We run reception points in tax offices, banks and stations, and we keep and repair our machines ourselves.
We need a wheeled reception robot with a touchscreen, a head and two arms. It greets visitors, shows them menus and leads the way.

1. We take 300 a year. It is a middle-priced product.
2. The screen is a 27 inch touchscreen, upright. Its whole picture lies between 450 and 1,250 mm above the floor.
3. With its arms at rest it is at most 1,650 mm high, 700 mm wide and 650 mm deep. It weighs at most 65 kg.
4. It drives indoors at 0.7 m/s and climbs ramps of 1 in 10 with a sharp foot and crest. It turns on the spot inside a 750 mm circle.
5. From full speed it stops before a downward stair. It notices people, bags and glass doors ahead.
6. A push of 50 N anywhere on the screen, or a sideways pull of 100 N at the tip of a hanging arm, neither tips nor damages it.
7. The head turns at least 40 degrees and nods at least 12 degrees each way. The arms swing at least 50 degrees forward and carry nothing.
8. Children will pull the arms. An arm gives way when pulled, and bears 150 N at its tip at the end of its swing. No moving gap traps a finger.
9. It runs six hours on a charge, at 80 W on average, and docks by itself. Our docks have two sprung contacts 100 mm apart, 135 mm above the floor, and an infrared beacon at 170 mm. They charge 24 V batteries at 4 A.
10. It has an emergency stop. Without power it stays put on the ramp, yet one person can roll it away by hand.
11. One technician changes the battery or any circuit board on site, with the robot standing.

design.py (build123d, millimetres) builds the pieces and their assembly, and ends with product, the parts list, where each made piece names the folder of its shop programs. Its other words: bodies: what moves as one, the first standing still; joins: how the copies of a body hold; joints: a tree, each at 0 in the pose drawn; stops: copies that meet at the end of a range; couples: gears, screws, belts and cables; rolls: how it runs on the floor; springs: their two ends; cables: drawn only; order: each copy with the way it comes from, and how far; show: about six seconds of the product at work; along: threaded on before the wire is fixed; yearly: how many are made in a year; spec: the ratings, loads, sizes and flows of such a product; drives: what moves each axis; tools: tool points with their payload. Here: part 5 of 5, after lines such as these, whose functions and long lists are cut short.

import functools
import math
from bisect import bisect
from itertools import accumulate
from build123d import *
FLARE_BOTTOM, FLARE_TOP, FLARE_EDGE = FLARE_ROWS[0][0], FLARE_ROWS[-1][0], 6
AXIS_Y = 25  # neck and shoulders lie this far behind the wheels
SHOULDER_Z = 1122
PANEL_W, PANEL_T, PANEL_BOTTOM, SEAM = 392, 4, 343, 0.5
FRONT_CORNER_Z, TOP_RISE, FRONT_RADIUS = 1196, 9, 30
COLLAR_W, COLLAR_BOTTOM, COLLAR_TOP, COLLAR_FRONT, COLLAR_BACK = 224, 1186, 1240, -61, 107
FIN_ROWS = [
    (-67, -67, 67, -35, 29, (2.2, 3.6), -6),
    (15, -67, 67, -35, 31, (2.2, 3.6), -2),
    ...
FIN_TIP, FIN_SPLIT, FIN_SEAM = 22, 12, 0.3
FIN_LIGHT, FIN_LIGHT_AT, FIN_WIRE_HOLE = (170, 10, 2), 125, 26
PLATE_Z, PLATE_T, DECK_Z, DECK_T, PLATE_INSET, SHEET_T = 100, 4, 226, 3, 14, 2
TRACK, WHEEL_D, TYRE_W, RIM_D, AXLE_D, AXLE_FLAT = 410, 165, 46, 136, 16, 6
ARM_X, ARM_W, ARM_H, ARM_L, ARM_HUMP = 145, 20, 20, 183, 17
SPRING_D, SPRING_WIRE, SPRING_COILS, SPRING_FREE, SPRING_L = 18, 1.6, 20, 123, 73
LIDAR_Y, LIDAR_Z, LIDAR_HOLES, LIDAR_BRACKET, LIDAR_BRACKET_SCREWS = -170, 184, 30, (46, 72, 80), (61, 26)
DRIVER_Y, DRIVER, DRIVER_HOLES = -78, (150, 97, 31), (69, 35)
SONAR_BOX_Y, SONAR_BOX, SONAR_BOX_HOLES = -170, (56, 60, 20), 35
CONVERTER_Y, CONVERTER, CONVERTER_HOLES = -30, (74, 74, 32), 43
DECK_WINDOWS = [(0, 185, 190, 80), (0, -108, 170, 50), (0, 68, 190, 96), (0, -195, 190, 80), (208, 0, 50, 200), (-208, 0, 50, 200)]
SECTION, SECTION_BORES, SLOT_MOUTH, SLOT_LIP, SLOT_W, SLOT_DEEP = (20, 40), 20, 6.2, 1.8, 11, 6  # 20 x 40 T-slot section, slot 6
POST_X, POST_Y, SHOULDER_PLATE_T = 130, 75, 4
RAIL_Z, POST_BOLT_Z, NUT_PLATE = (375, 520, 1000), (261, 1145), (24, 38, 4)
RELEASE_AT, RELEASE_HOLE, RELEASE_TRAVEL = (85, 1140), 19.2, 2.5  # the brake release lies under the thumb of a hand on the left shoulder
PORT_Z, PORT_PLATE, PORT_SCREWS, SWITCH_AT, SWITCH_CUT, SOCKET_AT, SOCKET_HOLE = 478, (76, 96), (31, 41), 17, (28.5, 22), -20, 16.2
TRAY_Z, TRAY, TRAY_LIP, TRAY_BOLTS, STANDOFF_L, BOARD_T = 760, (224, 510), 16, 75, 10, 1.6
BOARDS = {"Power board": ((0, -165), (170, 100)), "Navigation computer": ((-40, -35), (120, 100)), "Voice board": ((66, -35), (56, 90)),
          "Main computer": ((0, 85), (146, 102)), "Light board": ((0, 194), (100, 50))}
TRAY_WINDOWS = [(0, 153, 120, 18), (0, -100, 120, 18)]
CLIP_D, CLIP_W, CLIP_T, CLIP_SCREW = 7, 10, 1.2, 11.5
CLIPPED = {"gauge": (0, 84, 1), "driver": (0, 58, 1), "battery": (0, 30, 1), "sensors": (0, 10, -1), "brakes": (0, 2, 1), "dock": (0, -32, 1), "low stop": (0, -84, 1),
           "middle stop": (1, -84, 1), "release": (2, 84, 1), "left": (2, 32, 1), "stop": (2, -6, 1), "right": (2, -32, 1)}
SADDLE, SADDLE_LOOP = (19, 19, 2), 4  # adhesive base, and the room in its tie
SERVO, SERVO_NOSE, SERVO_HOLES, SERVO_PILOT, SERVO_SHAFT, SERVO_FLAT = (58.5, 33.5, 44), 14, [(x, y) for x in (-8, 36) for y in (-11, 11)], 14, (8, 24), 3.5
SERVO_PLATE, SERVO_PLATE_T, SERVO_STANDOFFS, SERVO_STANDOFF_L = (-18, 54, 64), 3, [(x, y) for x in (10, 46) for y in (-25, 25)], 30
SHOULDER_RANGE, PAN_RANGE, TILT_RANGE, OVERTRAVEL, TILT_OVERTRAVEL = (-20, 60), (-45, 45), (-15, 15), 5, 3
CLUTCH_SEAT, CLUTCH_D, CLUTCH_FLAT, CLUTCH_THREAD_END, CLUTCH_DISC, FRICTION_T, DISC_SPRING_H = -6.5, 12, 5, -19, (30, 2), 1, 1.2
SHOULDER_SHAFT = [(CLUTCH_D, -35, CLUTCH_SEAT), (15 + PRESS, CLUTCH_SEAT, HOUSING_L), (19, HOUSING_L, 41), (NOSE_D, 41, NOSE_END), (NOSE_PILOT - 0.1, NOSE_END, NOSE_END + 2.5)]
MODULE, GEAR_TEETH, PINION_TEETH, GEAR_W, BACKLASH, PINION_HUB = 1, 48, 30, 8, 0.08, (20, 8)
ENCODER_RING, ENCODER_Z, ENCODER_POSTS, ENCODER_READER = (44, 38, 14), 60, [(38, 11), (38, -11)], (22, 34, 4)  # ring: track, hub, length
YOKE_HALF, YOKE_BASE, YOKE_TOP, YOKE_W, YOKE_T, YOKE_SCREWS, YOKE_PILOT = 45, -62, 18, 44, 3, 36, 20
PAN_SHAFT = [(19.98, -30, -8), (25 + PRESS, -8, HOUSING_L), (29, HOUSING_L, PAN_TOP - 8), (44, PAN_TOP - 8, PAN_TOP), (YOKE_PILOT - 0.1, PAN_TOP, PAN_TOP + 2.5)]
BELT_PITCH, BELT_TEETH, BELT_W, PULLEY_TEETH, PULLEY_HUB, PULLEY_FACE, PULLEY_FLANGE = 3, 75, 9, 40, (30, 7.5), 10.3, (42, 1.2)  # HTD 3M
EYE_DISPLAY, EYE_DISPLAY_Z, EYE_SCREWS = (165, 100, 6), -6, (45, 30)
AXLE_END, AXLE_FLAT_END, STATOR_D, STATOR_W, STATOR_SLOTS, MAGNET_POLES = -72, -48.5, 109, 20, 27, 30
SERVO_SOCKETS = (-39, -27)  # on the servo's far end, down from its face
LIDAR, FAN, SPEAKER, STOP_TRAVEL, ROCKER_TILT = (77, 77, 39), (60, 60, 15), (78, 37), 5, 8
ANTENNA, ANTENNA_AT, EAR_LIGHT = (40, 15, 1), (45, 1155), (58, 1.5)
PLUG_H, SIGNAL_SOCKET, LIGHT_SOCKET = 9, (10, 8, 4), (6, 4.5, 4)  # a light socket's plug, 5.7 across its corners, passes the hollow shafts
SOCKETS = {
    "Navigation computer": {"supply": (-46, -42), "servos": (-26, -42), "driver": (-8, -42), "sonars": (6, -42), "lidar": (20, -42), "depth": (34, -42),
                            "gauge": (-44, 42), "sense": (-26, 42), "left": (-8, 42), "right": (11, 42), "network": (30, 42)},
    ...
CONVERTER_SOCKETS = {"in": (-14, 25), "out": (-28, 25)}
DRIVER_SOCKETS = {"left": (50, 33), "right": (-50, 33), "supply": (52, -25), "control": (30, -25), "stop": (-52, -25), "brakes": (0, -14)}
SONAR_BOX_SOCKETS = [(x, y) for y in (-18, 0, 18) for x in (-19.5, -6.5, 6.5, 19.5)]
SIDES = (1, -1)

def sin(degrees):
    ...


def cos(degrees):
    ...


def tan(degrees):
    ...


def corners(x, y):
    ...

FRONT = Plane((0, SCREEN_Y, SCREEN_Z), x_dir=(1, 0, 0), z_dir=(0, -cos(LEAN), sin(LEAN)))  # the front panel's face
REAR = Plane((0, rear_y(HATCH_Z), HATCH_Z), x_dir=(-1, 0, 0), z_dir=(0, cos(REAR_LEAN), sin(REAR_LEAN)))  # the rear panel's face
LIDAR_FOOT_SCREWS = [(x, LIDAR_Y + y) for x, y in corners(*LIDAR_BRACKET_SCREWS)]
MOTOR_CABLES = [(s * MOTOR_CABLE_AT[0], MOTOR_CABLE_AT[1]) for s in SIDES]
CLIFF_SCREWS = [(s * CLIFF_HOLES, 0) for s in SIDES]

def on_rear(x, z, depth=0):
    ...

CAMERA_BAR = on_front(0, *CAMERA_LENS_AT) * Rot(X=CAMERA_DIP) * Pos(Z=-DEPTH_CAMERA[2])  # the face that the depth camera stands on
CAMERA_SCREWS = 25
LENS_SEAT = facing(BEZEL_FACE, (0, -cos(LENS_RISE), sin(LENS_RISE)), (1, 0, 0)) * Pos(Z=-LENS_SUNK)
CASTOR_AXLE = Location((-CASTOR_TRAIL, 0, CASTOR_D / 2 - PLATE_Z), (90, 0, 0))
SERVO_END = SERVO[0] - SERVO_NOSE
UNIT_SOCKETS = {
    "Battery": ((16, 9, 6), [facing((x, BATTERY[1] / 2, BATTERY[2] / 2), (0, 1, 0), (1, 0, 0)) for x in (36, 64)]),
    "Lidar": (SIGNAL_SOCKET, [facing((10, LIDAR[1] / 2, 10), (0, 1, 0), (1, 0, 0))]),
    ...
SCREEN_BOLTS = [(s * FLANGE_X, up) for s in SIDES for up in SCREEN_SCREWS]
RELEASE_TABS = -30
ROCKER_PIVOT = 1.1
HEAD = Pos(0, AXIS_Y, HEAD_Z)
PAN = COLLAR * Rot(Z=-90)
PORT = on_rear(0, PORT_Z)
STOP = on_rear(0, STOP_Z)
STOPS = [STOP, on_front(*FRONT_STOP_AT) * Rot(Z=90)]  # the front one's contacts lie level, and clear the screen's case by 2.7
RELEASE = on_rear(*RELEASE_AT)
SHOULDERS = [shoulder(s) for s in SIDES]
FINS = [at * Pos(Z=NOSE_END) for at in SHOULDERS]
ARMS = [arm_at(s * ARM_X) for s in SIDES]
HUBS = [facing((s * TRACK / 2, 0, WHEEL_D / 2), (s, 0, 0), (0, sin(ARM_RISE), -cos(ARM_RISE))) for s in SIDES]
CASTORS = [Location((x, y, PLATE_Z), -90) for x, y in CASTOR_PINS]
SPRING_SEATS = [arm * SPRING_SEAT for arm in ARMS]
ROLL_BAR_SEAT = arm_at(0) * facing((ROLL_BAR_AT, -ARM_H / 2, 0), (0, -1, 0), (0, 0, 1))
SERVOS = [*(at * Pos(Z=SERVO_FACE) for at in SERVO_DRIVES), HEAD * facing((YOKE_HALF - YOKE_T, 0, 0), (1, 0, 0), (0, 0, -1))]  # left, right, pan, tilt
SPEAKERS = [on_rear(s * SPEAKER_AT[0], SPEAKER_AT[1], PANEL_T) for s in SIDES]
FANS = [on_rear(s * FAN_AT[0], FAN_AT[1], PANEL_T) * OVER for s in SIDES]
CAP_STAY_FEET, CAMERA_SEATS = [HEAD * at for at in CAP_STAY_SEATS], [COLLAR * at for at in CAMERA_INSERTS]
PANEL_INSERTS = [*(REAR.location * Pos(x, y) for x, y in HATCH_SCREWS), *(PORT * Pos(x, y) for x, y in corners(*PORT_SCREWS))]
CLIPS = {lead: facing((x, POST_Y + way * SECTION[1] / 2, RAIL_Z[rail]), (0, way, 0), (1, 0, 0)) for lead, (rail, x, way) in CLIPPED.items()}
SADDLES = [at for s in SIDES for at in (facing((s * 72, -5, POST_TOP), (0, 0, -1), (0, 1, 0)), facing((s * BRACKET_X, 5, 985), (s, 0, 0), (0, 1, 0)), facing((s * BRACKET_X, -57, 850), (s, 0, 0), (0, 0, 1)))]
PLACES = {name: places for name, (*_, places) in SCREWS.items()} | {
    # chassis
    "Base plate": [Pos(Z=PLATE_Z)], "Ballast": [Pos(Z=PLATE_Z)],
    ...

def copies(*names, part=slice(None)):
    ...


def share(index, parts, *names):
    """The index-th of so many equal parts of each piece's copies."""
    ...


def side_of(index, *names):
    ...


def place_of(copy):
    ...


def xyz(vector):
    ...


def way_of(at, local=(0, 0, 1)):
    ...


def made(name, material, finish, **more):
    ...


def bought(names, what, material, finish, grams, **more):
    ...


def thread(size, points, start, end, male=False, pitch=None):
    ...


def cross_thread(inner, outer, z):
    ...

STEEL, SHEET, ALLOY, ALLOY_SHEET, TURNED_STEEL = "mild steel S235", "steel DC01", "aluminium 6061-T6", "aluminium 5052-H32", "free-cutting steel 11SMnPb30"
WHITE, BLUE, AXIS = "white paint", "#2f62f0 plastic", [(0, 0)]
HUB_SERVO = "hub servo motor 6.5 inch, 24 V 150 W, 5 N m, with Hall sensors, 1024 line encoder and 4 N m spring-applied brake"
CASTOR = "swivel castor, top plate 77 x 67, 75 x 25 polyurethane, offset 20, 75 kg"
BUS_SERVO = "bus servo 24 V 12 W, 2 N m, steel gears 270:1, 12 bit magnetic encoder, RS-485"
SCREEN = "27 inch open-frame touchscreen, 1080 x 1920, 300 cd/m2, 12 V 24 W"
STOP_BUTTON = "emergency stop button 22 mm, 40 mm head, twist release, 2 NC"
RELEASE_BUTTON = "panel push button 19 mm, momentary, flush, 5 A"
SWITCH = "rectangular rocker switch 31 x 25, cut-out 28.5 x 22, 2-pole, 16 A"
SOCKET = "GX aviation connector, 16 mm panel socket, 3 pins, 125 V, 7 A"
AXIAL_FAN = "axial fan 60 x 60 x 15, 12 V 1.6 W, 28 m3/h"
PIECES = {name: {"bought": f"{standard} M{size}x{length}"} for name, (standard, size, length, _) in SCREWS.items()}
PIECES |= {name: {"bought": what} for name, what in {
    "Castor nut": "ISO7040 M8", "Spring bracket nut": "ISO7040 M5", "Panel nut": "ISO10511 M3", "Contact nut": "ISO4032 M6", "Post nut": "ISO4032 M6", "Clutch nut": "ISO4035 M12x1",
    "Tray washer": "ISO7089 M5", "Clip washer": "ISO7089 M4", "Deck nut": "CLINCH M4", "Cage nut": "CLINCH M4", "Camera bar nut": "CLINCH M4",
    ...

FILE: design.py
for piece in (
    *(made(name, "ABS", WHITE) for name in ("Front band", "Rear band", "Base top", "Front panel", "Rear panel", "Left cover", "Right cover", "Hatch", "Collar", "Camera bezel", "Neck", "Shoulder ring", "Ear")),
    made("Skirt", "ABS", "light grey paint"),
    *(made(name, "ABS", "white plastic") for name in ("Face shell", "Rear head shell", "Cap", "Crown", "Fin shell", "Hub cover", "Panel boss", "Light backing", "Chin shield", "Camera seat")),
    made("Tilt pad", "rubber", "black rubber"),
    *(made(name, "acrylic", "black plastic") for name in ("Visor", "Sensor window", "Slot insert")),
    *(made(name, "acrylic", BLUE) for name in ("Side light", "Ear lens")),
    made("Fin lens", "PC", BLUE), made("Light face", "acrylic", "#7ea2ff plastic"),
    *(made(name, STEEL, "black paint") for name in ("Base plate", "Ballast", "Deck")),
    *(made(name, "structural steel S355", "zinc steel") for name in ("Axle cap", "Roll bar", "Nut plate")), made("Spring bracket", STEEL, "zinc steel"),
    made("Battery strap", SHEET, "zinc steel"),
    *(made(name, "stainless steel 304", "stainless steel") for name in ("Clutch disc", "Port plate")),
    *(made(name, ALLOY_SHEET, "aluminium") for name in ("Battery cage", "Lidar bracket", "Gusset", "Left bracket", "Right bracket", "Board tray", "Camera bar", "Shoulder plate", "Servo plate", "Yoke", "Head bracket", "Cap stay")),
    made("Spine", "aluminium 7075-T6", "aluminium"),
    *(made(name, ALLOY, "aluminium") for name in ("Swing arm", "Pivot block", "Pillar", "Short stay", "Long stay", "Cover stay", "Shoulder housing", "Pan housing", "Pan shaft", "Tilt hub", "Trunnion",
                                                 "Shoulder spacer", "Pan spacer")),
    *(made(name, "aluminium 6063-T6", "aluminium") for name in ("Post", "Rail")),
    made("Shoulder shaft", "aluminium 7075-T6", "aluminium", threads=thread(CLUTCH_D, AXIS, SHOULDER_SHAFT[0][1], CLUTCH_THREAD_END, True, 1)),
    made("Spring post", TURNED_STEEL, "blackened steel"), made("Gear", TURNED_STEEL, "blackened steel"), made("Pinion", "brass C360", "brass"),
    made("Wheel spring", "spring steel", "blackened steel"), made("Charging contact", "brass C360", "nickel"),
    made("Stop sleeve", "rubber", "black rubber"), made("Felt ring", "felt", "grey felt"), made("Friction washer", "phenolic laminate", "brown plastic"),
    *(made(name, "foam", "black rubber") for name in ("Battery pad", "Cage pad", "Microphone gasket")),
    made("Power board", "FR4", "green"), made("Light board", "FR4", "green"),
    bought("Castor plate", CASTOR, "zinc steel", "zinc steel", 153), bought("Castor fork", CASTOR, "zinc steel", "zinc steel", 194), bought("Castor wheel", CASTOR, "rubber", "grey", 87),
    bought("Hub stator", HUB_SERVO, "steel", "steel", 1500), bought("Hub rim", HUB_SERVO, "aluminium", "aluminium", 480), bought("Hub lid", HUB_SERVO, "aluminium", "aluminium", 140),
    bought("Hub magnets", HUB_SERVO, "neodymium", "nickel", 200), bought("Hub bearing", HUB_SERVO, "bearing steel", "steel", 32), bought("Tyre", HUB_SERVO, "rubber", "black rubber", 350),
    bought("Hub brake", HUB_SERVO, "steel", "blackened steel", 720), bought("Brake disc", HUB_SERVO, "aluminium", "aluminium", 50),
    bought("Arm bush", "flanged plain bush 8 x 10 x 7.5, flange 15, plastic", "filled pa6 with solid lubricant", "dark grey plastic", 0.45),
    bought("Pivot screw", "shoulder screw 8 x 30, M6, ISO 7379, 12.9", "alloy steel 12.9", "blackened steel", 19, threads=thread(6, AXIS, -2.6, -11, True)),
    bought("Droop washer", "large or penny washer M4, 16 x 1.2, zinc steel", "mild steel", "zinc steel", 1.76),
    *(bought(name, "hardened dowel pin 8 m6 x 24, steel, ISO 8734", "hardened steel, 60 HRC", "ground steel", 9.47) for name in ("Dog pin", "Stop pin")),
    bought("Grommet", "rubber push-in cable grommet, hole 16, panel 4, bore 11", "rubber", "black rubber", 1.6),
    bought("Peg grommet", "rubber grommet for a 5 mm hole, 5 x 3, 3 mm panel", "rubber", "black rubber", 0.2, flexible=True),
    bought("Cable clip", "nylon P-clip 7 mm, 10 wide, M4, black", "pa6", "black plastic", 0.7, flexible=True),
    bought("Cable saddle", "adhesive cable tie base 19 x 19 with a 2.5 mm tie", "pa66", "black plastic", 1),
    bought("Cable bush", "nylon push-in cable bush, hole 10, bore 7.5", "pa66", "black plastic", 0.5),
    bought("Battery", "lithium-ion battery pack 24 V 25 Ah, 7 x 10 cells 18650, 160 x 200 x 75, with protection board, thermistor and RS-485 gauge", "lithium cells", "blue plastic", 4600),
    bought("Hub driver", "two-channel hub servo driver 24 V, 15 A each, CAN, with a quick-stop input, two brake outputs and a 24 V forced-release input", "aluminium", "black paint", 430),
    bought("Sonar controller", "twelve-channel ultrasonic and infrared controller 5 V 0.5 W", "ABS", "black plastic", 50),
    bought("Cliff sensor", "infrared time-of-flight range sensor, 0.2 to 8 m, 2 degree beam, 100 Hz, 5 V 0.35 W", "ABS", "black plastic", 7, threads=thread(3, CLIFF_SCREWS, 0, 6)),
    bought("Lidar", "2D lidar 25 m, 360 degrees, 5 V 2 W", "PC", "black plastic", 190, threads=thread(3, corners(LIDAR_HOLES, LIDAR_HOLES), 0, 6)),
    bought("Sonar", "ultrasonic sensor pair 40 kHz, 5 V 0.1 W", "aluminium", "black plastic", 9),
    bought("Dock receiver", "infrared dock receiver 5 V 0.05 W", "PC", "black plastic", 4),
    bought("Ring terminal", "crimp ring terminal M6, bare, 1.5-2.5 mm2", "copper, tinned", "tin", 1.1),
    bought("Converter", "DC converter 24 V to 12 V, 10 A, potted", "aluminium", "aluminium", 290),
    *(bought(name, f"slide-in T-slot nut M{size} for 20 series section, slot 6", "mild steel", "zinc steel", 2.5, threads=thread(size, AXIS, 1, -3.7)) for name, size in (("Slot nut", 5), ("Clip nut", 4))),
    bought("Navigation computer", "navigation computer board with inertial sensor, 12 V 10 W", "FR4", "green", 190),
    bought("Main computer", "Android computer board with Wi-Fi, 12 V 10 W", "FR4", "green", 230),
    bought("Voice board", "voice board with 2 x 10 W amplifier, 12 V 3 W", "FR4", "green", 50),
    bought("Shoulder circlip", "shaft circlip DIN 471 15 x 1, groove 14.3 x 1.1", "spring steel", "blackened spring steel", 0.7, flexible=True),
    bought("Pan circlip", "shaft circlip DIN 471 25 x 1.2, groove 23.9 x 1.3", "spring steel", "blackened spring steel", 1.8, flexible=True),
    bought("Disc spring", "disc spring 25 x 12.2 x 0.9, 1.6 high, pressed to 1.2 for 720 N", "spring steel 51CrV4", "phosphated, dark grey", 2.6),
    *(bought(name, f"hexagon standoff M4 x {length}, female-female, 7 across flats, brass", "brass", "brass", grams, threads=thread(4, AXIS, 0, 10) + thread(4, AXIS, length, length - 10))
      for name, length, grams in (("Servo standoff", SERVO_STANDOFF_L, 9.2), ("Encoder standoff", ENCODER_Z, 20))),
    bought("Encoder ring", "magnet ring for an absolute encoder, bore 32, on an aluminium hub", "aluminium", "aluminium", 22),
    bought("Encoder reader", "absolute magnetic read head, 12 bit, SSI, 5 V 0.2 W", "FR4", "black plastic", 6),
    bought("Servo case", BUS_SERVO, "aluminium", "black paint", 153, threads=thread(3, SERVO_HOLES, 0, -7)), bought("Servo output", BUS_SERVO, "steel", "steel", 12),
    bought("Pan pulley", "timing pulley HTD 3M, 40 teeth, 9 mm belt, bore 20, one flange", "aluminium 6061", "aluminium", 33, threads=cross_thread(10, PULLEY_HUB[0] / 2, PULLEY_HUB[1] / 2)),
    bought("Servo pulley", "timing pulley HTD 3M, 40 teeth, 9 mm belt, bore 8", "aluminium 6061", "aluminium", 48, threads=cross_thread(4, PULLEY_HUB[0] / 2, PULLEY_HUB[1] / 2)),
    bought("Pan belt", "timing belt round-tooth 3 mm, 9 wide, endless, 225 long, 75 teeth", "rubber", "black rubber", 4.4, flexible=True),
    *(bought(name, "flanged ball bearing F688-2RS, 8 x 16 x 5", "bearing steel", "steel", grams) for name, grams in (("Tilt inner ring", 1.3), ("Tilt outer ring", 3.3))),
    bought("Face camera", "USB camera module with two lenses, colour and infrared, 2 megapixels, 90 x 60 degrees, 5 V 1 W", "PC", "black plastic", 9),
    bought("Screen case", SCREEN, "steel", "black paint", 4800, threads=thread(4, SCREEN_BOLTS, 0, 8)), bought("Screen glass", SCREEN, "glass", "#10286e plastic", 1200),
    bought("Depth camera", "USB depth camera, 87 x 58 degrees, 5 V 2 W", "aluminium", "black plastic", 90, threads=thread(3, [(s * CAMERA_SCREWS, 0) for s in SIDES], 0, 6)),
    bought("Microphone array", "four-microphone array, ports in line 30 apart, 5 V 0.1 W", "FR4", "black plastic", 10),
    bought("Eye display", "7 inch display 1024 x 600, 5 V 2 W", "glass", "black plastic", 160, threads=thread(3, corners(*EYE_SCREWS), 0, 5)),
    bought("Speaker", "loudspeaker 78 x 78 with foam gasket, 4 ohm, 10 W", "zinc steel", "black paint", 178),
    bought("Fan frame", AXIAL_FAN, "pbt, glass-filled", "black plastic", 24.4), bought("Fan rotor", AXIAL_FAN, "pbt, glass-filled", "dark grey plastic", 16.8),
    bought("Antenna", "adhesive Wi-Fi antenna 40 x 15", "FR4", "black plastic", 1),
    bought("Stop body", STOP_BUTTON, "pa6", "yellow plastic", 14, threads=thread(22, AXIS, -13, -0.5, True, 1.5)), bought("Stop head", STOP_BUTTON, "pa6", "red plastic", 14),
    bought("Stop nut", STOP_BUTTON, "pa6", "grey plastic", 4, threads=thread(22, AXIS, -8, -2, pitch=1.5)), bought("Stop contacts", STOP_BUTTON, "pa6", "grey plastic", 28),
    bought("Release body", RELEASE_BUTTON, "stainless steel 304", "stainless steel", 21.6, threads=thread(19, AXIS, 0, -16, True, 1)),
    bought("Release button", RELEASE_BUTTON, "stainless steel 304", "stainless steel", 3.6),
    bought("Release nut", RELEASE_BUTTON, "brass, nickel plated", "nickel", 4.2, threads=thread(19, AXIS, -2, -5, pitch=1)),
    bought("Switch housing", SWITCH, "pa66", "black plastic", 10.9), bought("Switch rocker", SWITCH, "pa66", "black plastic", 3.6),
    bought("Charger socket", SOCKET, "zinc alloy, nickel plated", "nickel", 11.7, threads=thread(16, AXIS, 0, 11.5, True, 1)),
    bought("Socket nut", SOCKET, "brass, nickel plated", "nickel", 1.4, threads=thread(16, AXIS, 2, 4, pitch=1)),
    bought("Side tape", "blue LED tape 560 x 8, adhesive, with socket, 12 V 2 W", "polyimide", "white plastic", 10),
    bought("Fin tape", "blue LED tape 170 x 10, adhesive, with two sockets, 12 V 0.7 W", "polyimide", "white plastic", 4),
    bought("Ear light", "blue LED disc 58, adhesive, with socket, 12 V 0.3 W", "FR4", "white plastic", 7),
):
    PIECES |= piece

# ---------------------------------------------------------------- what moves as one
NAMES = ("left", "right")
HUB_ROTOR = ("Hub rim", "Hub lid", "Hub magnets", "Hub bearing", "Brake disc", "Tyre")  # each bearing's inner ring stays with the axle
FIN_PIECES = ("Shoulder shaft", "Shoulder inner ring", "Shoulder spacer", "Shoulder circlip", "Clutch disc", "Friction washer", "Gear", "Disc spring", "Clutch nut", "Encoder ring",
              "Spine", "Fin shell", "Fin lens", "Hub cover", "Light face", "Fin tape", "Fin screw", "Fin hub screw", "Cable bush", "Peg grommet")


def of_spindle(k, name):
    """The left (0), right or pan spindle's dogs, pins or sleeves: a shoulder has twice as many as the pan."""
    return [copy for fifth in range(2 * k, min(2 * k + 2, 5)) for copy in share(fifth, 5, name)]


BODIES = {"chassis": copies("Base plate")}
for k, side in enumerate(NAMES):
    BODIES |= {f"{side} arm": side_of(k, "Swing arm", "Arm bush", "Axle cap", "Axle screw", "Roll bar screw", "Hub stator", "Hub brake"), f"{side} wheel": side_of(k, *HUB_ROTOR),
               f"{side} fin": [*side_of(k, *FIN_PIECES), *of_spindle(k, "Dog pin")], f"{side} pinion": [f"Servo output-{k + 1}", *side_of(k, "Pinion", "Pinion set screw")],
               f"{side} fan": side_of(k, "Fan rotor")}
for k in range(1, len(CASTORS) + 1):
    BODIES |= {f"castor {k}": [f"Castor fork-{k}"], f"castor wheel {k}": [f"Castor wheel-{k}"]}
BODIES |= {
    "neck": [*copies("Pan shaft", "Pan inner ring", "Pan spacer", "Pan circlip", "Pan pulley", "Pulley set screw", "Yoke", "Yoke screw", "Tilt outer ring", "Tilt pad", "Chin shield", "Shield screw"),
             *of_spindle(2, "Dog pin"), *share(3, 4, "Servo case", "Servo screw")],
    "pan pulley": ["Servo output-3", "Servo pulley-1", "Hub set screw-1"],
    "head": ["Servo output-4", "Hub set screw-2", *copies("Insert", part=slice(len(PANEL_INSERTS), None)),
             *copies("Tilt hub", "Trunnion", "Tilt inner ring", "Head bracket", "Head nut", "Head arm screw", "Eye display", "Eye display screw", "Face shell", "Visor", "Face screw",
                     "Cap stay", "Cap stay screw", "Rear head shell", "Cap", "Crown", "Head shell screw", "Ear", "Ear lens", "Ear light", "Ear screw")],
    "stop button": ["Stop head-1"], "front stop button": ["Stop head-2"], "release button": copies("Release button"), "rocker": copies("Switch rocker"),
}


def joined(how, pieces, hosts):
    """Each of the pieces to its host; they are shared out evenly."""
    return [[piece, hosts[k * len(hosts) // len(pieces)], how] for k, piece in enumerate(pieces)]


BRACKETS, COVERS = copies("Left bracket", "Right bracket"), copies("Left cover", "Right cover")
JOINS = [
    *joined("press", copies("Arm bush"), copies("Swing arm")), *joined("clamp", copies("Hub stator"), copies("Axle cap")),
    *joined("glue", copies("Sonar"), copies("Front band")), ["Dock receiver-1", "Rear band-1", "glue"], ["Battery pad-1", "Battery strap-1", "glue"],
    *joined("press", copies("Deck nut"), copies("Deck")), ["Cage nut-1", "Battery cage-1", "press"], *joined("glue", copies("Cage pad"), copies("Battery cage")),
    *joined("press", copies("Block dowel"), copies("Pivot block")),
    *joined("press", copies("Gusset nut"), copies("Gusset")), *joined("press", copies("Bracket nut"), BRACKETS),
    *joined("press", copies("Board standoff"), copies("Board tray")), *joined("press", copies("Head nut")[:-1], copies("Head bracket")), [copies("Head nut")[-1], "Cap stay-1", "press"],
    *(join for unit in ("Shoulder", "Pan") for join in joined("press", copies(f"{unit} inner ring"), copies(f"{unit} shaft"))),
    *joined("glue", copies("Encoder ring"), copies("Shoulder shaft")), *joined("press", copies("Camera bar nut"), copies("Camera bar")), ["Tilt pad-1", "Yoke-1", "glue"],
    *joined("glue", copies("Cable saddle"), [host for bracket in BRACKETS for host in ("Shoulder plate-1", bracket, bracket)]),
    *([pin, host, "press"] for name, hosts in (("Dog pin", copies("Shoulder shaft", "Pan shaft")), ("Stop pin", copies("Shoulder housing", "Pan housing")))
      for k, host in enumerate(hosts) for pin in of_spindle(k, name)),
    *joined("glue", copies("Stop sleeve"), copies("Stop pin")),
    ["Tilt outer ring-1", "Yoke-1", "press"], ["Tilt inner ring-1", "Trunnion-1", "press"],
    ["Collar-1", "Neck-1", "glue"], *joined("glue", copies("Camera bezel", "Camera seat"), copies("Collar")), *joined("press", copies("Camera insert"), copies("Camera seat")),
    *joined("press", copies("Cable bush")[::2], copies("Shoulder shaft")), *joined("press", copies("Cable bush")[1::2], copies("Spine")),
    *joined("glue", copies("Panel boss", "Sensor window", "Slot insert", "Microphone gasket"), copies("Front panel")), *joined("press", copies("Boss insert"), copies("Panel boss")),
    *joined("glue", copies("Slot insert", "Microphone array"), copies("Microphone gasket")),
    *joined("press", copies("Insert")[:len(PANEL_INSERTS)], copies("Rear panel")), *joined("press", copies("Insert")[len(PANEL_INSERTS):], copies("Face shell")),
    *joined("glue", copies("Antenna"), copies("Rear panel")), ["Switch housing-1", "Port plate-1", "snap"],
    *(join for name in ("Side light", "Light backing", "Shoulder ring", "Felt ring") for join in joined("glue", copies(name), COVERS)),
    *joined("glue", copies("Side tape"), copies("Light backing")),
    ["Visor-1", "Face shell-1", "glue"], ["Crown-1", "Cap-1", "glue"],
    *joined("glue", copies("Ear light"), copies("Ear")),
    *joined("glue", copies("Fin tape"), copies("Spine")), *([lens, grommet, "press"] for grommet, lens, _ in joined("press", copies("Peg grommet"), copies("Fin lens"))),
]


def hinge(name, on_body, moves, at, axis=None, **more):
    return {"name": name, "type": "hinge", "on": on_body, "moves": moves, "at": xyz(at.position), "axis": axis or way_of(at), **more}


ARM_RANGE = [-8, 7]  # from the post's washer up to its shoulder; the arm goes below 0 only where the floor falls away under the wheel
JOINTS = [
    hinge("pan", "chassis", "neck", PAN, range=list(PAN_RANGE)),
    hinge("tilt", "neck", "head", HEAD, [1, 0, 0], range=list(TILT_RANGE)),
    hinge("pan servo", "chassis", "pan pulley", SERVOS[2]),
    *({"name": name, "type": "slide", "on": "chassis", "moves": name, "at": xyz(at.position), "axis": way_of(at, (0, 0, -1)), "range": [0, STOP_TRAVEL]}
      for name, at in zip(("stop button", "front stop button"), STOPS)),
    {"name": "brake release", "type": "slide", "on": "chassis", "moves": "release button", "at": xyz(RELEASE.position), "axis": way_of(RELEASE, (0, 0, -1)), "range": [0, RELEASE_TRAVEL]},
    hinge("main switch", "chassis", "rocker", PLACES["Switch rocker"][0] * Pos(Z=ROCKER_PIVOT), way_of(PORT, (0, 1, 0)), range=[0, 2 * ROCKER_TILT]),
]
for k, side in enumerate(NAMES):
    JOINTS += [hinge(f"{side} suspension", "chassis", f"{side} arm", ARMS[k], range=ARM_RANGE),
               hinge(f"{side} wheel", f"{side} arm", f"{side} wheel", HUBS[k], [1, 0, 0]),
               hinge(f"{side} shoulder", "chassis", f"{side} fin", SHOULDERS[k], [-1, 0, 0], range=list(SHOULDER_RANGE)),
               hinge(f"{side} shoulder servo", "chassis", f"{side} pinion", SERVOS[k], [-1, 0, 0]),
               hinge(f"{side} fan", "chassis", f"{side} fan", FANS[k])]
for k, at in enumerate(CASTORS, 1):
    JOINTS += [hinge(f"swivel {k}", "chassis", f"castor {k}", at), hinge(f"castor wheel {k}", f"castor {k}", f"castor wheel {k}", at * CASTOR_AXLE, [1, 0, 0])]

# ---------------------------------------------------------------- order of assembly
UP, DOWN, FORWARD, BACK = [0, 0, 1], [0, 0, -1], [0, -1, 0], [0, 1, 0]


def put(pieces, way=None, travel=0):
    return [{"put": pieces, "from": way, "travel": travel} if way else {"put": pieces}]


def fit(pieces, travel=40, way=1):
    """Each copy goes in along its own axis; those that share a direction make one step."""
    ways = {}
    for copy in pieces:
        ways.setdefault(tuple(way_of(place_of(copy), (0, 0, way))), []).append(copy)
    return [{"put": alike, "from": list(direction), "travel": travel} for direction, alike in ways.items()]


def unit(name, steps, way=None, travel=0, path=None):
    """Built on the bench, then put in as one."""
    return [{"group": name, "steps": steps}, {"put": [f"@{name}"], "path": path} if path else put([f"@{name}"], way, travel)[0]]


def wheel_steps(k):
    under = way_of(ARMS[k], (0, -1, 0))
    arm = (put(side_of(k, "Swing arm")) + fit(side_of(k, "Arm bush"), 10) + put(side_of(k, "Pivot block"), UP, 60) + fit(side_of(k, "Block dowel"), 20) + fit(side_of(k, "Pivot screw"), 50)
           + put(side_of(k, "Hub stator", "Hub brake", *HUB_ROTOR), under, 120) + put(side_of(k, "Axle cap"), under, 80) + fit(side_of(k, "Axle screw")))
    seat = put(side_of(k, "Spring bracket")) + fit(side_of(k, "Spring post"), 30, -1) + fit(side_of(k, "Spring post screw"))
    return (unit(f"{NAMES[k]} wheel unit", arm, DOWN, 180) + fit(side_of(k, "Wheel spring"), 80) + unit(f"{NAMES[k]} spring seat", seat, way_of(SPRING_SEATS[k]), 140)
            + fit(side_of(k, "Block screw", "Spring bracket screw")) + fit(side_of(k, "Spring bracket nut"), 15) + fit(side_of(k, "Droop washer")) + fit(side_of(k, "Droop screw")))


def spindle_steps(k, kind, index, parts):
    """Each bearing is pressed on by its inner ring, with the shaft's end on the anvil; the outer rings slide in the housing."""
    inner, outer = zip(share(index, parts, f"{kind} inner ring"), share(index, parts, f"{kind} outer ring"))
    housing_ = put(share(index, parts, f"{kind} housing")) + fit(of_spindle(k, "Stop pin"), 30) + fit(of_spindle(k, "Stop sleeve"), 20)
    shaft = share(index, parts, f"{kind} shaft")
    return (put(shaft) + fit(of_spindle(k, "Dog pin"), 30) + fit(outer, 80, -1) + fit(share(index, parts, f"{kind} spacer"), 80, -1)
            + unit(f"housing {k + 1}", housing_, way_of(place_of(shaft[0]), (0, 0, -1)), 90) + fit(inner, 45) + fit(share(index, parts, f"{kind} circlip")))


def clip_steps(rail):
    """The nuts of a rail's clips slide in from its right end; then the clips are screwed on."""
    numbers = [k for k, (on_rail, *_) in enumerate(CLIPPED.values(), 1) if on_rail == rail]
    return ([step for k in numbers for step in put([f"Clip nut-{k}"], [-1, 0, 0], 230)]
            + [step for name in ("Cable clip", "Clip washer", "Clip screw") for step in fit([f"{name}-{k}" for k in numbers])])


def servo_steps(k, wheel, set_screw):
    return (put(share(k, 3, "Servo plate")) + fit(share(k, 4, "Servo case", "Servo output"), 40, -1) + fit(share(k, 4, "Servo screw"))
            + fit([wheel], 30) + fit([set_screw], 15) + fit(share(k, 3, "Servo standoff"), 40, -1) + fit(share(k, 3, "Servo plate screw")))

def bracket_steps(k):
    out, inward, side = [SIDES[k], 0, 0], [-SIDES[k], 0, 0], NAMES[k]
    discs, washers = side_of(k, "Clutch disc"), side_of(k, "Friction washer")
    clutch = [discs[0], washers[0], *side_of(k, "Gear"), washers[1], discs[1], *side_of(k, "Disc spring", "Clutch nut")]
    steps = (put([BRACKETS[k]]) + fit(side_of(k, "Bracket nut"), 10) + unit(f"{side} spindle", spindle_steps(k, "Shoulder", k, 2), out, 60) + fit(side_of(k, "Shoulder housing screw"))
             + fit(side_of(k, "Encoder standoff")) + fit(side_of(k, "Encoder screw")[:2]) + [step for copy in clutch for step in put([copy], inward, 30)]
             + unit(f"{side} shoulder servo", servo_steps(k, f"Pinion-{k + 1}", f"Pinion set screw-{k + 1}"), inward, 40) + fit(share(k, 3, "Standoff screw"))
             + fit(side_of(k, "Encoder ring"), 90) + fit(side_of(k, "Encoder reader")) + fit(side_of(k, "Cable saddle")[1:], 10)
             + fit(side_of(k, "Encoder screw")[2:]) + fit(side_of(k, "Cover stay")) + fit(side_of(k, "Cover stay screw")))
    return unit(f"{side} bracket", steps, path=[[0, -4, 0], [SIDES[k] * 200, 0, 0]])


def band_steps(k):
    sensors, stays = copies("Dock receiver") if k else copies("Sonar"), put(side_of(k, "Long stay"), DOWN, 40) + fit(side_of(k, "Band screw"))
    contacts = fit(copies("Charging contact"), 20) + fit(side_of(0, "Contact nut"), 20) + fit(copies("Ring terminal"), 20) + fit(side_of(1, "Contact nut"), 20)
    steps = put(copies("Front band", "Rear band")[k:k + 1]) + fit(sensors, 20, -1) + (contacts if k else []) + stays
    return unit(("front band", "rear band")[k], steps, (FORWARD, BACK)[k], 300) + fit(side_of(k, "Band stay screw"))


def cover_steps(k):
    light = put(side_of(k, "Light backing")) + fit(side_of(k, "Side tape"), 10)
    steps = put([COVERS[k]]) + unit(f"{NAMES[k]} side light", light, [-SIDES[k], 0, 0], 30) + fit(side_of(k, "Side light", "Shoulder ring", "Felt ring"), 30)
    return unit(f"{NAMES[k]} cover", steps, [SIDES[k], 0, 0], 100)


def collar_steps():
    seat = put(copies("Camera seat")) + fit(copies("Camera insert"), 10)
    return (put(copies("Collar")) + unit("camera seat", seat, way_of(CAMERA_SEATS[0]), 25) + put(copies("Camera bezel"), way_of(LENS_SEAT), 25)
            + fit(copies("Face camera"), 25, -1) + fit(copies("Face camera screw"), 15) + put(copies("Neck"), UP, 80))


def ear_steps(k):
    return fit(side_of(k, "Ear"), 60) + fit(side_of(k, "Ear light"), 60) + fit(side_of(k, "Ear lens"), 60) + fit(side_of(k, "Ear screw"), 60)


def head_steps():
    """The head is built on its spindle, where the shells come on straight."""
    yoke = put(copies("Yoke")) + fit(copies("Tilt inner ring", "Tilt outer ring"), 10) + fit(copies("Tilt pad"), 10)
    bracket = put(copies("Head bracket")) + fit(copies("Head nut")[:-1], 10) + fit(copies("Eye display"), 20) + fit(copies("Eye display screw"), 20)
    face = put(copies("Face shell")) + fit(copies("Insert")[len(PANEL_INSERTS):], 10) + put(copies("Visor"), FORWARD, 100)
    return (spindle_steps(2, "Pan", 0, 1) + unit("yoke", yoke + put(copies("Chin shield"), DOWN, 20) + fit(copies("Shield screw"), 20), UP, 90) + fit(copies("Yoke screw"), 110)
            + fit(share(3, 4, "Servo case", "Servo output"), 30, -1) + fit(share(3, 4, "Servo screw")) + fit(copies("Tilt hub", "Trunnion"), 30) + fit(["Hub set screw-2"], 15)
            + unit("head bracket", bracket, FORWARD, 130) + fit(copies("Head arm screw"), 20)
            + unit("face", face, FORWARD, 150) + fit(copies("Face screw"), 12)
            + unit("cap stay", put(copies("Cap stay")) + fit(copies("Head nut")[-1:], 10), BACK, 60) + fit(copies("Cap stay screw")) + put(copies("Rear head shell"), BACK, 150) + fit(side_of(0, "Head shell screw"), 60)
            + each(ear_steps) + put(copies("Cap"), UP, 130) + fit(side_of(1, "Head shell screw"), 50) + put(copies("Crown"), UP, 40))


def fin_steps(k):
    out, inward = [SIDES[k], 0, 0], [-SIDES[k], 0, 0]
    steps = (put(side_of(k, "Spine")) + fit(side_of(k, "Fin tape", "Peg grommet"), 10) + put(side_of(k, "Fin shell"), out, 70)
             + put(side_of(k, "Hub cover"), inward, 70) + put(side_of(k, "Light face"), inward, 70) + fit(side_of(k, "Fin screw")))
    return unit(f"{NAMES[k]} fin", steps, out, 80) + fit(side_of(k, "Fin hub screw", "Cable bush"), 50) + put(side_of(k, "Fin lens"), out, 50)


def each(steps_of, count=2):
    return [step for k in range(count) for step in steps_of(k)]


FIRST_FOUR, AFTER_FOUR = slice(4), slice(4, None)
ORDER = (
    put(copies("Base plate")) + fit(copies("Grommet")[:2], 15)
    + each(lambda k: put(share(k, 4, "Castor plate", "Castor fork", "Castor wheel"), DOWN, 40), 4) + fit(copies("Castor bolt"))
    + [{"put": [nut], "path": [[0, 0, -14], [math.copysign(40, place_of(nut).position.X - CASTORS[k // 4].position.X), 0, 0], [0, 0, -90]]} for k, nut in enumerate(copies("Castor nut"))]
    + put(copies("Ballast"), DOWN, 60) + fit(copies("Ballast screw"))
    + each(wheel_steps) + fit(copies("Roll bar"), 20) + fit(copies("Roll bar screw"), 20)
    + unit("cage", put(copies("Battery cage")) + fit(copies("Cage nut", "Cage pad"), 10), UP, 80)
    + put(copies("Hub driver", "Sonar controller"), UP, 80) + fit(copies("Unit screw")[:-len(LIDAR_FOOT_SCREWS)])
    + unit("lidar", put(copies("Lidar bracket")) + put(copies("Lidar"), UP, 20) + fit(copies("Lidar screw"), 20), UP, 80) + fit(copies("Unit screw")[-len(LIDAR_FOOT_SCREWS):])
    + fit(copies("Short stay", "Pillar")) + fit(copies("Stay screw") + side_of(0, "Pillar screw"))
    + unit("frame", put(copies("Deck")) + fit(copies("Deck nut"), 10) + put(copies("Post", "Converter"), UP, 40) + fit(side_of(0, "Post screw") + copies("Converter screw"))
           + fit(copies("Cliff sensor"), 20) + fit(copies("Cliff sensor screw"), 20)
           + each(lambda k: unit(f"{NAMES[k]} gusset", put(side_of(k, "Gusset")) + fit(side_of(k, "Gusset nut"), 10), [SIDES[k], 0, 0], 150))
           + fit(side_of(0, "Gusset screw")) + unit("rail 1", put(["Rail-1"]) + clip_steps(0), BACK, 60)
           + fit(copies("Rail bolt")[FIRST_FOUR] + side_of(0, "Post bolt")) + fit(side_of(0, "Nut plate"), 15) + fit(side_of(0, "Post nut"), 15), UP, 40)
    + fit(side_of(1, "Pillar screw")) + put(copies("Base top"), UP, 1000) + fit(side_of(1, "Gusset screw"))
    + each(lambda k: unit(f"rail {k + 2}", put([f"Rail-{k + 2}"]) + put(side_of(k, "Slot nut")[:1], [-1, 0, 0], 60) + put(side_of(k, "Slot nut")[1:], [1, 0, 0], 60) + clip_steps(k + 1), BACK, 60))
    + each(bracket_steps) + fit(copies("Rail bolt")[AFTER_FOUR] + side_of(1, "Post bolt")) + fit(side_of(1, "Nut plate"), 15) + fit(side_of(1, "Post nut"), 12)
    + unit("boards", put(copies("Board tray")) + fit(copies("Board standoff"), 15, -1) + fit(copies(*BOARDS)) + fit(copies("Board screw")), FORWARD, 300)
    + fit(copies("Tray washer")) + fit(copies("Tray screw"))
    + unit("neck", put(copies("Shoulder plate")) + fit(copies("Grommet")[2:], 15) + fit(copies("Cable saddle")[::3], 10)
           + unit("pan servo", servo_steps(2, "Servo pulley-1", "Hub set screw-1") + [{"put": copies("Pan belt"), "in_place": "threaded"}], DOWN, 40)  # the belt is hung on the lone pulley
           + fit(share(2, 3, "Standoff screw"))
           + unit("collar", collar_steps(), UP, 150) + fit(copies("Neck screw")), UP, 120)
    + fit(side_of(1, "Post screw"))
    + unit("head", head_steps(), UP, 130) + fit(copies("Pan housing screw")) + put(copies("Pan pulley"), DOWN, 40) + fit(copies("Pulley set screw"), 15)  # its plain end slides up into the belt
    + unit("depth camera", put(copies("Camera bar")) + fit(copies("Camera bar nut"), 10) + fit(copies("Depth camera")) + fit(copies("Depth camera screw")), xyz(FRONT.z_dir), 100) + fit(copies("Camera bar screw"))
    + put(copies("Screen case", "Screen glass"), xyz(FRONT.z_dir), 100) + fit(copies("Screen screw"), 12)
    + unit("front panel", put(copies("Front panel")) + fit(copies("Sensor window", "Slot insert"), 10) + fit(copies("Panel boss"), 10, -1) + fit(copies("Boss insert", "Microphone gasket"), 10)
           + fit(copies("Microphone array"), 10)
           + fit(side_of(1, "Stop body", "Stop head"), 20) + fit(side_of(1, "Stop nut"), 15, -1) + fit(side_of(1, "Stop contacts"), 15, -1), xyz(FRONT.z_dir), 200)
    + fit(copies("Front panel screw"), 12)
    + unit("rear panel", put(copies("Rear panel")) + fit(copies("Insert")[:len(PANEL_INSERTS)], 10) + fit(copies("Speaker"), 20, -1) + fit(copies("Antenna"), 10)
           + each(lambda k: fit(side_of(k, "Fan frame", "Fan rotor"), 20)) + fit(copies("Speaker screw", "Fan screw")) + fit(copies("Panel nut"), 15)
           + fit(side_of(0, "Stop body", "Stop head"), 20) + fit(side_of(0, "Stop nut"), 15, -1) + fit(side_of(0, "Stop contacts"), 15, -1)
           + fit(copies("Release body", "Release button")) + fit(copies("Release nut"), 40, -1)
           + unit("port", put(copies("Port plate")) + fit(copies("Switch housing", "Switch rocker")) + fit(copies("Charger socket"), 20, -1) + fit(copies("Socket nut"), 20), xyz(REAR.z_dir), 40)
           + fit(copies("Port screw")), [0, round(cos(TOP_RISE + 1), 4), round(sin(TOP_RISE + 1), 4)], 200)
    + fit(copies("Rear panel screw")) + each(cover_steps) + fit(copies("Cover screw")) + fit(copies("Hatch")) + fit(copies("Hatch screw"))
    + each(fin_steps)
    + put(copies("Battery"), BACK, 320) + unit("strap", put(copies("Battery strap")) + fit(copies("Battery pad"), 20), path=[[0, 0, 8], [0, 120, 0]]) + fit(copies("Strap screw"))
    + each(band_steps) + put(copies("Skirt"), DOWN, 100) + fit(copies("Skirt screw"))
)


# ---------------------------------------------------------------- wiring
def cable(diameter, *way, finish="black plastic"):
    """A cable along straight runs with rounded corners; a body's name among the points holds for those after it."""
    body, points = "chassis", []
    for item in way:
        if isinstance(item, str):
            body = item
        else:
            points.append((body, item.position if isinstance(item, Location) else Vector(item)))
    runs = [b - a for (_, a), (_, b) in zip(points, points[1:])]
    cuts = [0, *(3.6 * diameter * tan(a.get_angle(b) / 2) for a, b in zip(runs, runs[1:])), 0]
    through = []
    for k, run in enumerate(runs):
        squeeze, ahead = min(1, run.length / (cuts[k] + cuts[k + 1] or 1)), run.normalized()
        ends = [(points[k][0], points[k][1] + ahead * (cuts[k] * squeeze)), (points[k + 1][0], points[k + 1][1] - ahead * (cuts[k + 1] * squeeze))]
        for body, point in ends:
            if not through or (point - Vector(through[-1][1])).length > 0.5:
                through.append([body, xyz(point), xyz(ahead)])
    return {"d": diameter, "finish": finish, "through": through}


def plug(board, socket, lane):
    """From a socket of a board on the tray, out to the lane at that y."""
    top = (PLACES[board][0] * Pos(*SOCKETS[board][socket], BOARD_T + PLUG_H)).position
    return [top, Vector(top.X, lane, top.Z)]


def hop(diameter, start, end, lane):
    return cable(diameter, *plug(*start, lane), *plug(*end, lane)[::-1])


def falling(board, socket, lane, z):
    """From a socket along its lane to the level z."""
    top, out = plug(board, socket, lane)
    return [top, out, Vector(out.X, lane, z)]


def to_front(board, socket, window, y):
    """From a socket through a window of the tray, to the lane y in front of it."""
    points = falling(board, socket, LOOP_LANE, TRAY_Z + TRAY_WINDOWS[window][1])
    return [*points, Vector(points[-1].X, y, points[-1].Z)]


def in_clip(lead, x=0, y=0):
    """Down through its clip, so far off the clip's middle."""
    middle = (CLIPS[lead] * Pos(Z=CLIP_T + CLIP_D / 2)).position
    return [middle + Vector(x, y, s * (RAIL_Z[0] - UNDER_RAILS)) for s in SIDES]


def clipped(board, lead):
    """From a board down through its clip on the lowest rail."""
    return [*plug(board, lead, CLIP_LANE), in_clip(lead)[1]]


def down_to(piece, socket, top, level):
    """From the level straight down onto a socket on a unit's lid."""
    end = (PLACES[piece][0] * Pos(*socket, top + SIGNAL_SOCKET[2])).position
    return [Vector(end.X, end.Y, level), end]


def into(piece, copy=0, socket=0, reach=14):
    """The last straight run into a bought unit's socket."""
    size, places = UNIT_SOCKETS[piece]
    return [PLACES[piece][copy] * places[socket] * Pos(Z=size[2] + out) for out in (reach, 0)]


def to_driver(socket, level=None):
    return down_to("Hub driver", DRIVER_SOCKETS[socket], DRIVER[2], level or OVER_DECK)


def to_sonar_box(socket, level, *gates):
    """At that level through the gates (x, y), in under the lidar's bracket."""
    return [*((x, y, level) for x, y in gates), *down_to("Sonar controller", SONAR_BOX_SOCKETS[socket], SONAR_BOX[2], level)]


def to_base(lead, turn):
    """From the navigation computer down the tray's front, and through the clip that three leads share."""
    points = to_front(NAVIGATION, lead, 1, FRONT_LANE)
    return [*points, Vector(points[-1].X, FRONT_LANE, PORT_Z), *in_clip("sensors", 1.8 * cos(turn), 1.8 * sin(turn))]


def to_battery(socket):
    """Down through the deck's rear window."""
    out, end = into("Battery", 0, socket, 25)
    return [(out.position.X, out.position.Y, OVER_DECK), out, end]


def to_stop(contact):
    """Up through the clip on the top rail, to one of the button's two contacts."""
    return [*in_clip("stop", 1.6 * contact)[::-1], *(STOP * Pos(-5 * contact, down, -39) for down in (-50, -19))]


def servo_plug(k, socket, out):
    return [SERVOS[k] * Pos(SERVO_END + 1 + reach, 0, SERVO_SOCKETS[socket]) for reach in (0, out)]


def up_the_neck(x, y, start):
    """Through the hollow pan shaft, where the leads twist as it turns."""
    return [(x, AXIS_Y + y, start), (x, AXIS_Y + y, COLLAR_BOTTOM + PAN_SHAFT[0][1]), "neck", HEAD * Pos(x, y, YOKE_BASE - 6)]


POWER, NAVIGATION, MAIN, VOICE, LIGHTS = "Power board", "Navigation computer", "Main computer", "Voice board", "Light board"
LOOP_LANE, HOP_LANE, RAIL_LANE, POWER_LANE, STOP_LANE, BACK_LANE, FRONT_LANE, CLIFF_LANE = 87, 94, 101, 108, 116, 125, 35, -118  # y of the runs
UNDER_RAILS, OVER_DECK, ALONG_DECK, OVER_BATTERY, OVER_TRAY = 345, 285, 240, 190, 1024  # z of the runs
CLIP_LANE, FRONT_WINDOW_Y, REAR_WINDOW_Y = POST_Y + SECTION[1] / 2 + CLIP_T + CLIP_D / 2, DECK_WINDOWS[1][1], DECK_WINDOWS[0][1]
VOLTS, PEAK_AMPS = 24, {"driver": 14, "servos": 4, "converter": 3.7, "brakes": 1}
RED, YELLOW, GREY = "red plastic", "yellow plastic", "grey plastic"
# Rail 1, 24 V, 22 A at peak: battery with its own protection board > 2 x 4 mm2 > XT60 > power board. Its gauge reports charge, current and
#   temperature to the navigation computer on a lead of its own.
#   The 4 A charger and the 4 A dock feed the battery through a 10 A diode each and fuse F2 5 A, so socket and contacts are dead when bare.
#   Dividers tell the navigation computer which of them is live. The charger's plug grounds its third pin, and that keeps K1 open: on its cord it can't drive.
#   That pin can be touched, so a suppressor at the socket, 1 k, a zener and 100 nF stand between it and the gate of Q1.
# Rail 2, 24 V, 14 A at peak: rail 1 > fuse F1 15 A > relay K1 30 A > XT60 > 2 x 2.5 mm2 > hub driver.
#   One lead runs to each hub servo, with its phases, Hall sensors, encoder and brake coil. The driver has an output for each brake, 0.5 A.
#   Without current the brakes are on: each holds 4 N m, and a 6.5 degree ramp asks 2.7.
#   Brake release, 1 A: rail 1 > fuse F6 2 A > release button on the back > the driver's forced-release input, which feeds both coils through diodes.
#   It passes neither main switch, stop button nor K1. While it is held, about 25 N roll the robot; let go, the brakes close.
#   The robot shuts down at a tenth of its charge, which leaves 2.5 Ah for this; a pack that has cut itself off is woken by the charger.
# Rail 3, 24 V, 8 A at peak: rail 1 > fuse F4 10 A > main switch 16 A, 1.5 mm2 > converter 3.7 A, servos and stop loop.
#   Fuse F3 5 A > relay K2 > one four-core bus, 24 V and RS-485 from the navigation computer > right shoulder > left shoulder > pan > tilt servo,
#   1 A each at peak; each servo has its own driver and output encoder. Each fin's encoder, after the clutch, has a lead to the navigation computer.
#   Fuse F5 1 A > one contact of each stop button, in series > the coils of K1 and K2. K2 drops at once, and head and fins stop. Their other contacts, in series too, open the hub
#   driver's quick-stop input: it slows from 0.7 m/s in 0.7 s and 0.25 m, while C2 holds K1 in; then K1 drops, the brakes hold, and the computers stay on.
# Rail 4, 12 V, 10 A: converter > power board > screen 2 A, both computers 2 A each, light board 1 A.
#   The light board switches side, fin and ear lights and both fans; the main computer feeds the voice board, and that the speakers and microphones.
# Rail 5, 5 V, 2 A from each computer's ports: lidar, depth camera, fin encoders, and the sonar controller with six sonars, four cliff sensors and the dock
#   receiver on the navigation computer, which commands the hub driver by CAN; face camera and eye display on the main computer.
# On the power and the light board, only sockets with the same pin-out take the same plug.
# The leads of fins and ears pass the hollow shafts with their small plugs on, from the light board's side.
CABLES = [
    cable(7, *clipped(POWER, "battery"), *to_battery(0), finish=RED), cable(3, *clipped(NAVIGATION, "gauge"), *to_battery(1)),
    cable(7, *clipped(POWER, "driver"), *to_driver("supply"), finish=RED),
    cable(6, *falling(POWER, "switch", RAIL_LANE, PORT_Z + 22), PORT * Pos(0, SWITCH_AT + 5.5, SHEET_T - 26), finish=RED),
    cable(4, *falling(POWER, "charger", RAIL_LANE, PORT_Z + 10), PORT * Pos(3.8, SOCKET_AT, -50), PORT * Pos(3.8, SOCKET_AT, -12), finish=RED),
    *(cable(3, *[p + Vector(1.6 * s, 0, 0) for p in clipped(POWER, "dock")], *((1.6 * s - 32, REAR_WINDOW_Y + 20, z) for z in (OVER_DECK, OVER_BATTERY - 3)),
            at * Pos(0, 52, 2), at * Pos(0, 15.5, 2), finish=RED) for s, at in zip(SIDES, PLACES["Ring terminal"])),
    *(cable(5, *falling(POWER, f"converter {way}", POWER_LANE, FLARE_TOP + 20), *down_to("Converter", socket, CONVERTER[2], FLARE_TOP + 20), finish=RED) for way, socket in CONVERTER_SOCKETS.items()),
    cable(3, *falling(POWER, "stop", STOP_LANE, 900), *to_stop(1), finish=YELLOW),
    cable(3, *to_stop(-1)[::-1], (-8, STOP_LANE, 900), (CLIPPED["low stop"][1], STOP_LANE, 600), in_clip("middle stop")[0], in_clip("low stop")[1], *to_driver("stop"), finish=YELLOW),
    cable(4, *(STOPS[0] * Pos(-5, up, -39) for up in (19, 33)), (68, 80, 1151), *(STOPS[1] * Pos(5, along, -39) for along in (42, 19)), finish=YELLOW),  # four cores, from button to button
    cable(3, *falling(POWER, "release", STOP_LANE, 900), *in_clip("release")[::-1], *(RELEASE * Pos(0, down, RELEASE_TABS - 4) for down in (-70, -1.4)), finish=RED),
    cable(3, *falling(POWER, "brakes", POWER_LANE, PORT_Z), *in_clip("brakes"), *to_driver("brakes"), finish=RED),
    hop(4, (POWER, "navigation"), (NAVIGATION, "supply"), HOP_LANE), hop(3, (POWER, "bus"), (NAVIGATION, "servos"), RAIL_LANE), hop(3, (POWER, "sense"), (NAVIGATION, "sense"), POWER_LANE),
    hop(4, (POWER, "main"), (MAIN, "supply"), HOP_LANE), hop(4, (POWER, "lights"), (LIGHTS, "supply"), RAIL_LANE),
    hop(3, (NAVIGATION, "network"), (MAIN, "network"), LOOP_LANE), hop(3, (VOICE, "audio"), (MAIN, "audio"), LOOP_LANE), hop(3, (MAIN, "lights"), (LIGHTS, "control"), LOOP_LANE),
    cable(3.5, *to_front(POWER, "screen", 1, 0), *into("Screen case", reach=30), finish=RED),
    cable(3.5, *to_front(MAIN, "screen", 0, 0), *into("Screen case", 0, 1, 20)),
    # base
    cable(3, *to_base("driver", 30), *to_driver("control")),
    cable(3, *to_base("sonars", 270), (19, FRONT_WINDOW_Y, OVER_DECK), *to_sonar_box(10, 165, (19, FRONT_WINDOW_Y))),
    cable(3, *to_base("lidar", 150), (10, FRONT_WINDOW_Y, OVER_DECK), *into("Lidar", reach=19.5)),
    cable(3, *to_front(NAVIGATION, "depth", 1, FRONT_LANE), (6, FRONT_LANE, 600), *(CAMERA_BAR * Pos(95, -28, z) for z in (-50, 10)), *into("Depth camera", reach=31)),
    cable(2.5, *into("Dock receiver", reach=20)[::-1], *((-60, y, OVER_BATTERY) for y in (REAR_WINDOW_Y + 10, -50)), *to_sonar_box(9, 165, (-6.5, FRONT_WINDOW_Y))),
    *(cable(2.5, *into("Sonar", k)[::-1], *to_sonar_box(socket, level, (x, -220))) for k, (socket, level, x) in enumerate([(4, 160, -38), (0, 150, -28), (1, 142, -10), (2, 142, 10), (3, 150, 28), (7, 160, 38)])),
    # head
    cable(3, *to_front(MAIN, "camera", 0, -10), (45, -10, 1130), (45, -33, 1165), (45, -33, 1192), *into("Face camera", reach=19)),
    cable(3, *falling(VOICE, "microphones", RAIL_LANE, OVER_TRAY), (-44, -15, OVER_TRAY), *into("Microphone array", reach=34)),
    cable(3.5, *to_front(MAIN, "eyes", 0, AXIS_Y), *up_the_neck(-3.8, -1, OVER_TRAY), HEAD * Pos(-3.8, -1, -56), HEAD * Pos(-22, 8, -25), "head", HEAD * Pos(-22, -15, 10), *into("Eye display", reach=21)),
    # servo bus
    cable(3.5, *to_front(POWER, "servos", 1, AXIS_Y), *servo_plug(1, 0, 250)[::-1], finish=GREY),
    cable(3.5, *servo_plug(1, 1, 35), (-60, 43, 975), (60, 43, 975), *servo_plug(0, 1, 35)[::-1], finish=GREY),
    cable(3.5, *servo_plug(0, 0, 32), (28, AXIS_Y, 1005), (22, 50, 1062), SERVOS[2] * Pos(SERVO_END + 28, 0, -87), *servo_plug(2, 1, 27)[::-1], finish=GREY),
    cable(3.5, *servo_plug(2, 0, 14), SERVOS[2] * Pos(SERVO_END + 15, 0, -67), (12, AXIS_Y + 14, 1082), *up_the_neck(3, -2, 1110), SERVOS[3] * Pos(SERVO_END + 1, -2, SERVO_SOCKETS[0]), finish=GREY),
]
for k, (side, s) in enumerate(zip(NAMES, SIDES)):
    fin, (x, y), (roof, high, low) = FINS[k], MOTOR_CABLES[k], [(at * Pos(Z=SADDLE[2] + SADDLE_LOOP / 2)).position for at in SADDLES[3 * k:3 * k + 3]]
    fan_lead, fin_lead = (in_clip(side, way * s * 1.8)[0] - Vector(0, 0, 6) for way in SIDES)
    CABLES += [
        cable(6, f"{side} arm", HUBS[k] * Pos(Z=AXLE_END), (x, 0, WHEEL_D / 2), "chassis", (x, y, WHEEL_D / 2), (x, y, OVER_BATTERY - 18), *to_driver(side, OVER_BATTERY - 18)),
        cable(2.5, *into("Cliff sensor", 2 * k)[::-1], *((s * 66, y, ALONG_DECK) for y in (REAR_WINDOW_Y, CLIFF_LANE)), *to_sonar_box(11 - 3 * k, 150, (s * 66, CLIFF_LANE), (s * 36, CLIFF_LANE))),
        cable(2.5, *into("Cliff sensor", 2 * k + 1)[::-1], (s * 40, CLIFF_LANE, ALONG_DECK), *to_sonar_box(6 - k, 172, (s * 40, CLIFF_LANE))),
        cable(3, *plug(VOICE, side, BACK_LANE), *(SPEAKERS[k] * Pos(0, up, -23) for up in (90, 28))),
        cable(1.2, *falling(MAIN, side, POWER_LANE + 4, 985), (s * 28, POWER_LANE + 4, 1045), on_rear(s * 28, ANTENNA_AT[1] - 40, PANEL_T + 1), on_rear(s * 28, ANTENNA_AT[1] - ANTENNA[1] / 2, PANEL_T + 1)),
        cable(2, *plug(LIGHTS, f"{side} fan", CLIP_LANE), fan_lead, *(FANS[k] * Pos(0, down, 4) for down in (45, FAN[1] / 2))),
        cable(2.5, *to_front(LIGHTS, f"{side} side", 0, 34), (s * 100, 30, low.Z), *(low + Vector(0, ahead, 0) for ahead in (45, -12)), low + Vector(s * 35, -12, 0), *into("Side tape", k)),
        cable(2.5, *plug(NAVIGATION, side, POWER_LANE), *((s * 52, lane, TRAY_Z + TRAY_WINDOWS[0][1]) for lane in (POWER_LANE, high.Y)), *(high + Vector(0, 0, up) for up in (-80, 20)), *into("Encoder reader", k, reach=28)),
        cable(2.5, *plug(LIGHTS, f"{side} fin", 82), (fin_lead.X, CLIP_LANE, 973), fin_lead, (s * 52, roof.Y, 1045), *(roof + Vector(s * out, 0, 0) for out in (-20, 20)), roof + Vector(s * 20, 0, -30),
              (s * 80, AXIS_Y, SHOULDER_Z), SHOULDERS[k] * Pos(Z=SHOULDER_SHAFT[0][1]), f"{side} fin", fin, fin * Pos(Z=19), *into("Fin tape", 2 * k, 1, 10)),
        cable(1.4, f"{side} fin", *into("Fin tape", 2 * k, reach=5.5)[::-1], *(fin * Pos(FIN_WIRE_HOLE, 0, z) for z in (14.5, -11.5)), *into("Fin tape", 2 * k + 1, reach=5.5)),
        cable(2, *[p + Vector(1.5 * s, 0, 0) for p in falling(LIGHTS, "ears", POWER_LANE, OVER_TRAY)], *up_the_neck(1.5 * s, 4, 1040), HEAD * Pos(1.5 * s, 4, -51), HEAD * Pos(1.5 * s, 34, -51),
              "head", HEAD * Pos(s * 80, 34, -42), *into("Ear light", k, reach=26)),
    ]

GEAR_RATIO = GEAR_TEETH / PINION_TEETH  # each servo gives 2 N m, and 4 at its peak; a shoulder's peak is what its clutch passes
FIN_TIPS = [xyz((fin * Pos(FIN_ROWS[-1][0] - FIN_TIP, 0, FIN_ROWS[-1][4])).position) for fin in FINS]
product = {
    "name": "Reception robot with a 27 inch touchscreen",
    "yearly": 300,
    "pieces": PIECES,
    "bodies": BODIES,
    "joins": JOINS,
    "joints": JOINTS,
    "stops": [{"joint": f"{side} suspension", "at": end, "between": side_of(k, "Swing arm", stop)} for k, side in enumerate(NAMES) for end, stop in zip(ARM_RANGE, ("Droop washer", "Spring post"))],
    "couples": [*({"follows": f"{side} shoulder servo", "drive": f"{side} shoulder", "ratio": -GEAR_RATIO, "between": side_of(k, "Pinion", "Gear")} for k, side in enumerate(NAMES)),
                {"follows": "pan servo", "drive": "pan", "between": ["Servo pulley-1", "Pan pulley-1"], "belt": "Pan belt-1"}],
    "springs": [*({"copy": f"Wheel spring-{k + 1}", "from": [f"{NAMES[k]} arm", xyz(seat.position)], "to": ["chassis", xyz((seat * Pos(Z=SPRING_L)).position)]} for k, seat in enumerate(SPRING_SEATS)),
                {"copy": "Roll bar-1", **{end: [f"{side} arm", xyz((ROLL_BAR_SEAT * Pos(s * ARM_X)).position)] for end, side, s in zip(("from", "to"), NAMES, SIDES)}}],
    "drives": [*({"joint": f"{side} wheel", "by": side_of(k, "Hub stator", "Hub rim"), "rated": 5, "peak": 10, "speed": 486, "brake": True} for k, side in enumerate(NAMES)),
               *({"joint": f"{side} shoulder", "by": share(k, 4, "Servo case", "Servo output"), "rated": 3, "peak": 4.8, "speed": 45} for k, side in enumerate(NAMES)),
               {"joint": "pan", "by": share(2, 4, "Servo case", "Servo output"), "rated": 1.9, "peak": 3.8, "speed": 60},
               {"joint": "tilt", "by": share(3, 4, "Servo case", "Servo output"), "rated": 2, "peak": 4, "speed": 45}],
    "tools": [{"on": shell, "at": tip, "payload_kg": 0} for shell, tip in zip(copies("Fin shell"), FIN_TIPS)],  # the fins point the way and carry nothing
    "rolls": {"along": FORWARD, "wheels": [*([f"{side} wheel", f"Tyre-{k + 1}"] for k, side in enumerate(NAMES)), *([f"castor wheel {k}", f"Castor wheel-{k}"] for k in range(1, len(CASTORS) + 1))]},
    "cables": CABLES,
    "order": ORDER,
    "show": [{"move": {"roll": 600}, "seconds": 1.5}, {"light": True, "seconds": 0.3},
             {"move": {"pan": -30, "tilt": 12, "left shoulder": 30, "right shoulder": 30}, "seconds": 1},
             {"move": {"pan": 40, "tilt": -10, "left shoulder": 60, "right shoulder": -15}, "seconds": 1.3},
             {"move": {"pan": 0, "tilt": 0, "left shoulder": 0, "right shoulder": 0}, "seconds": 1.4}, {"move": {"roll": 900}, "seconds": 0.8}],
    "spec": {"grams": 60000, "volts": VOLTS, "watts": 80, "run_hours": 6,
             "loads": [{"on": "Screen glass-1", "newtons": 50, "way": xyz(-FRONT.z_dir)}, {"on": "Fin shell-1", "newtons": 100, "way": [1, 0, 0], "at": FIN_TIPS[0]}]},
}
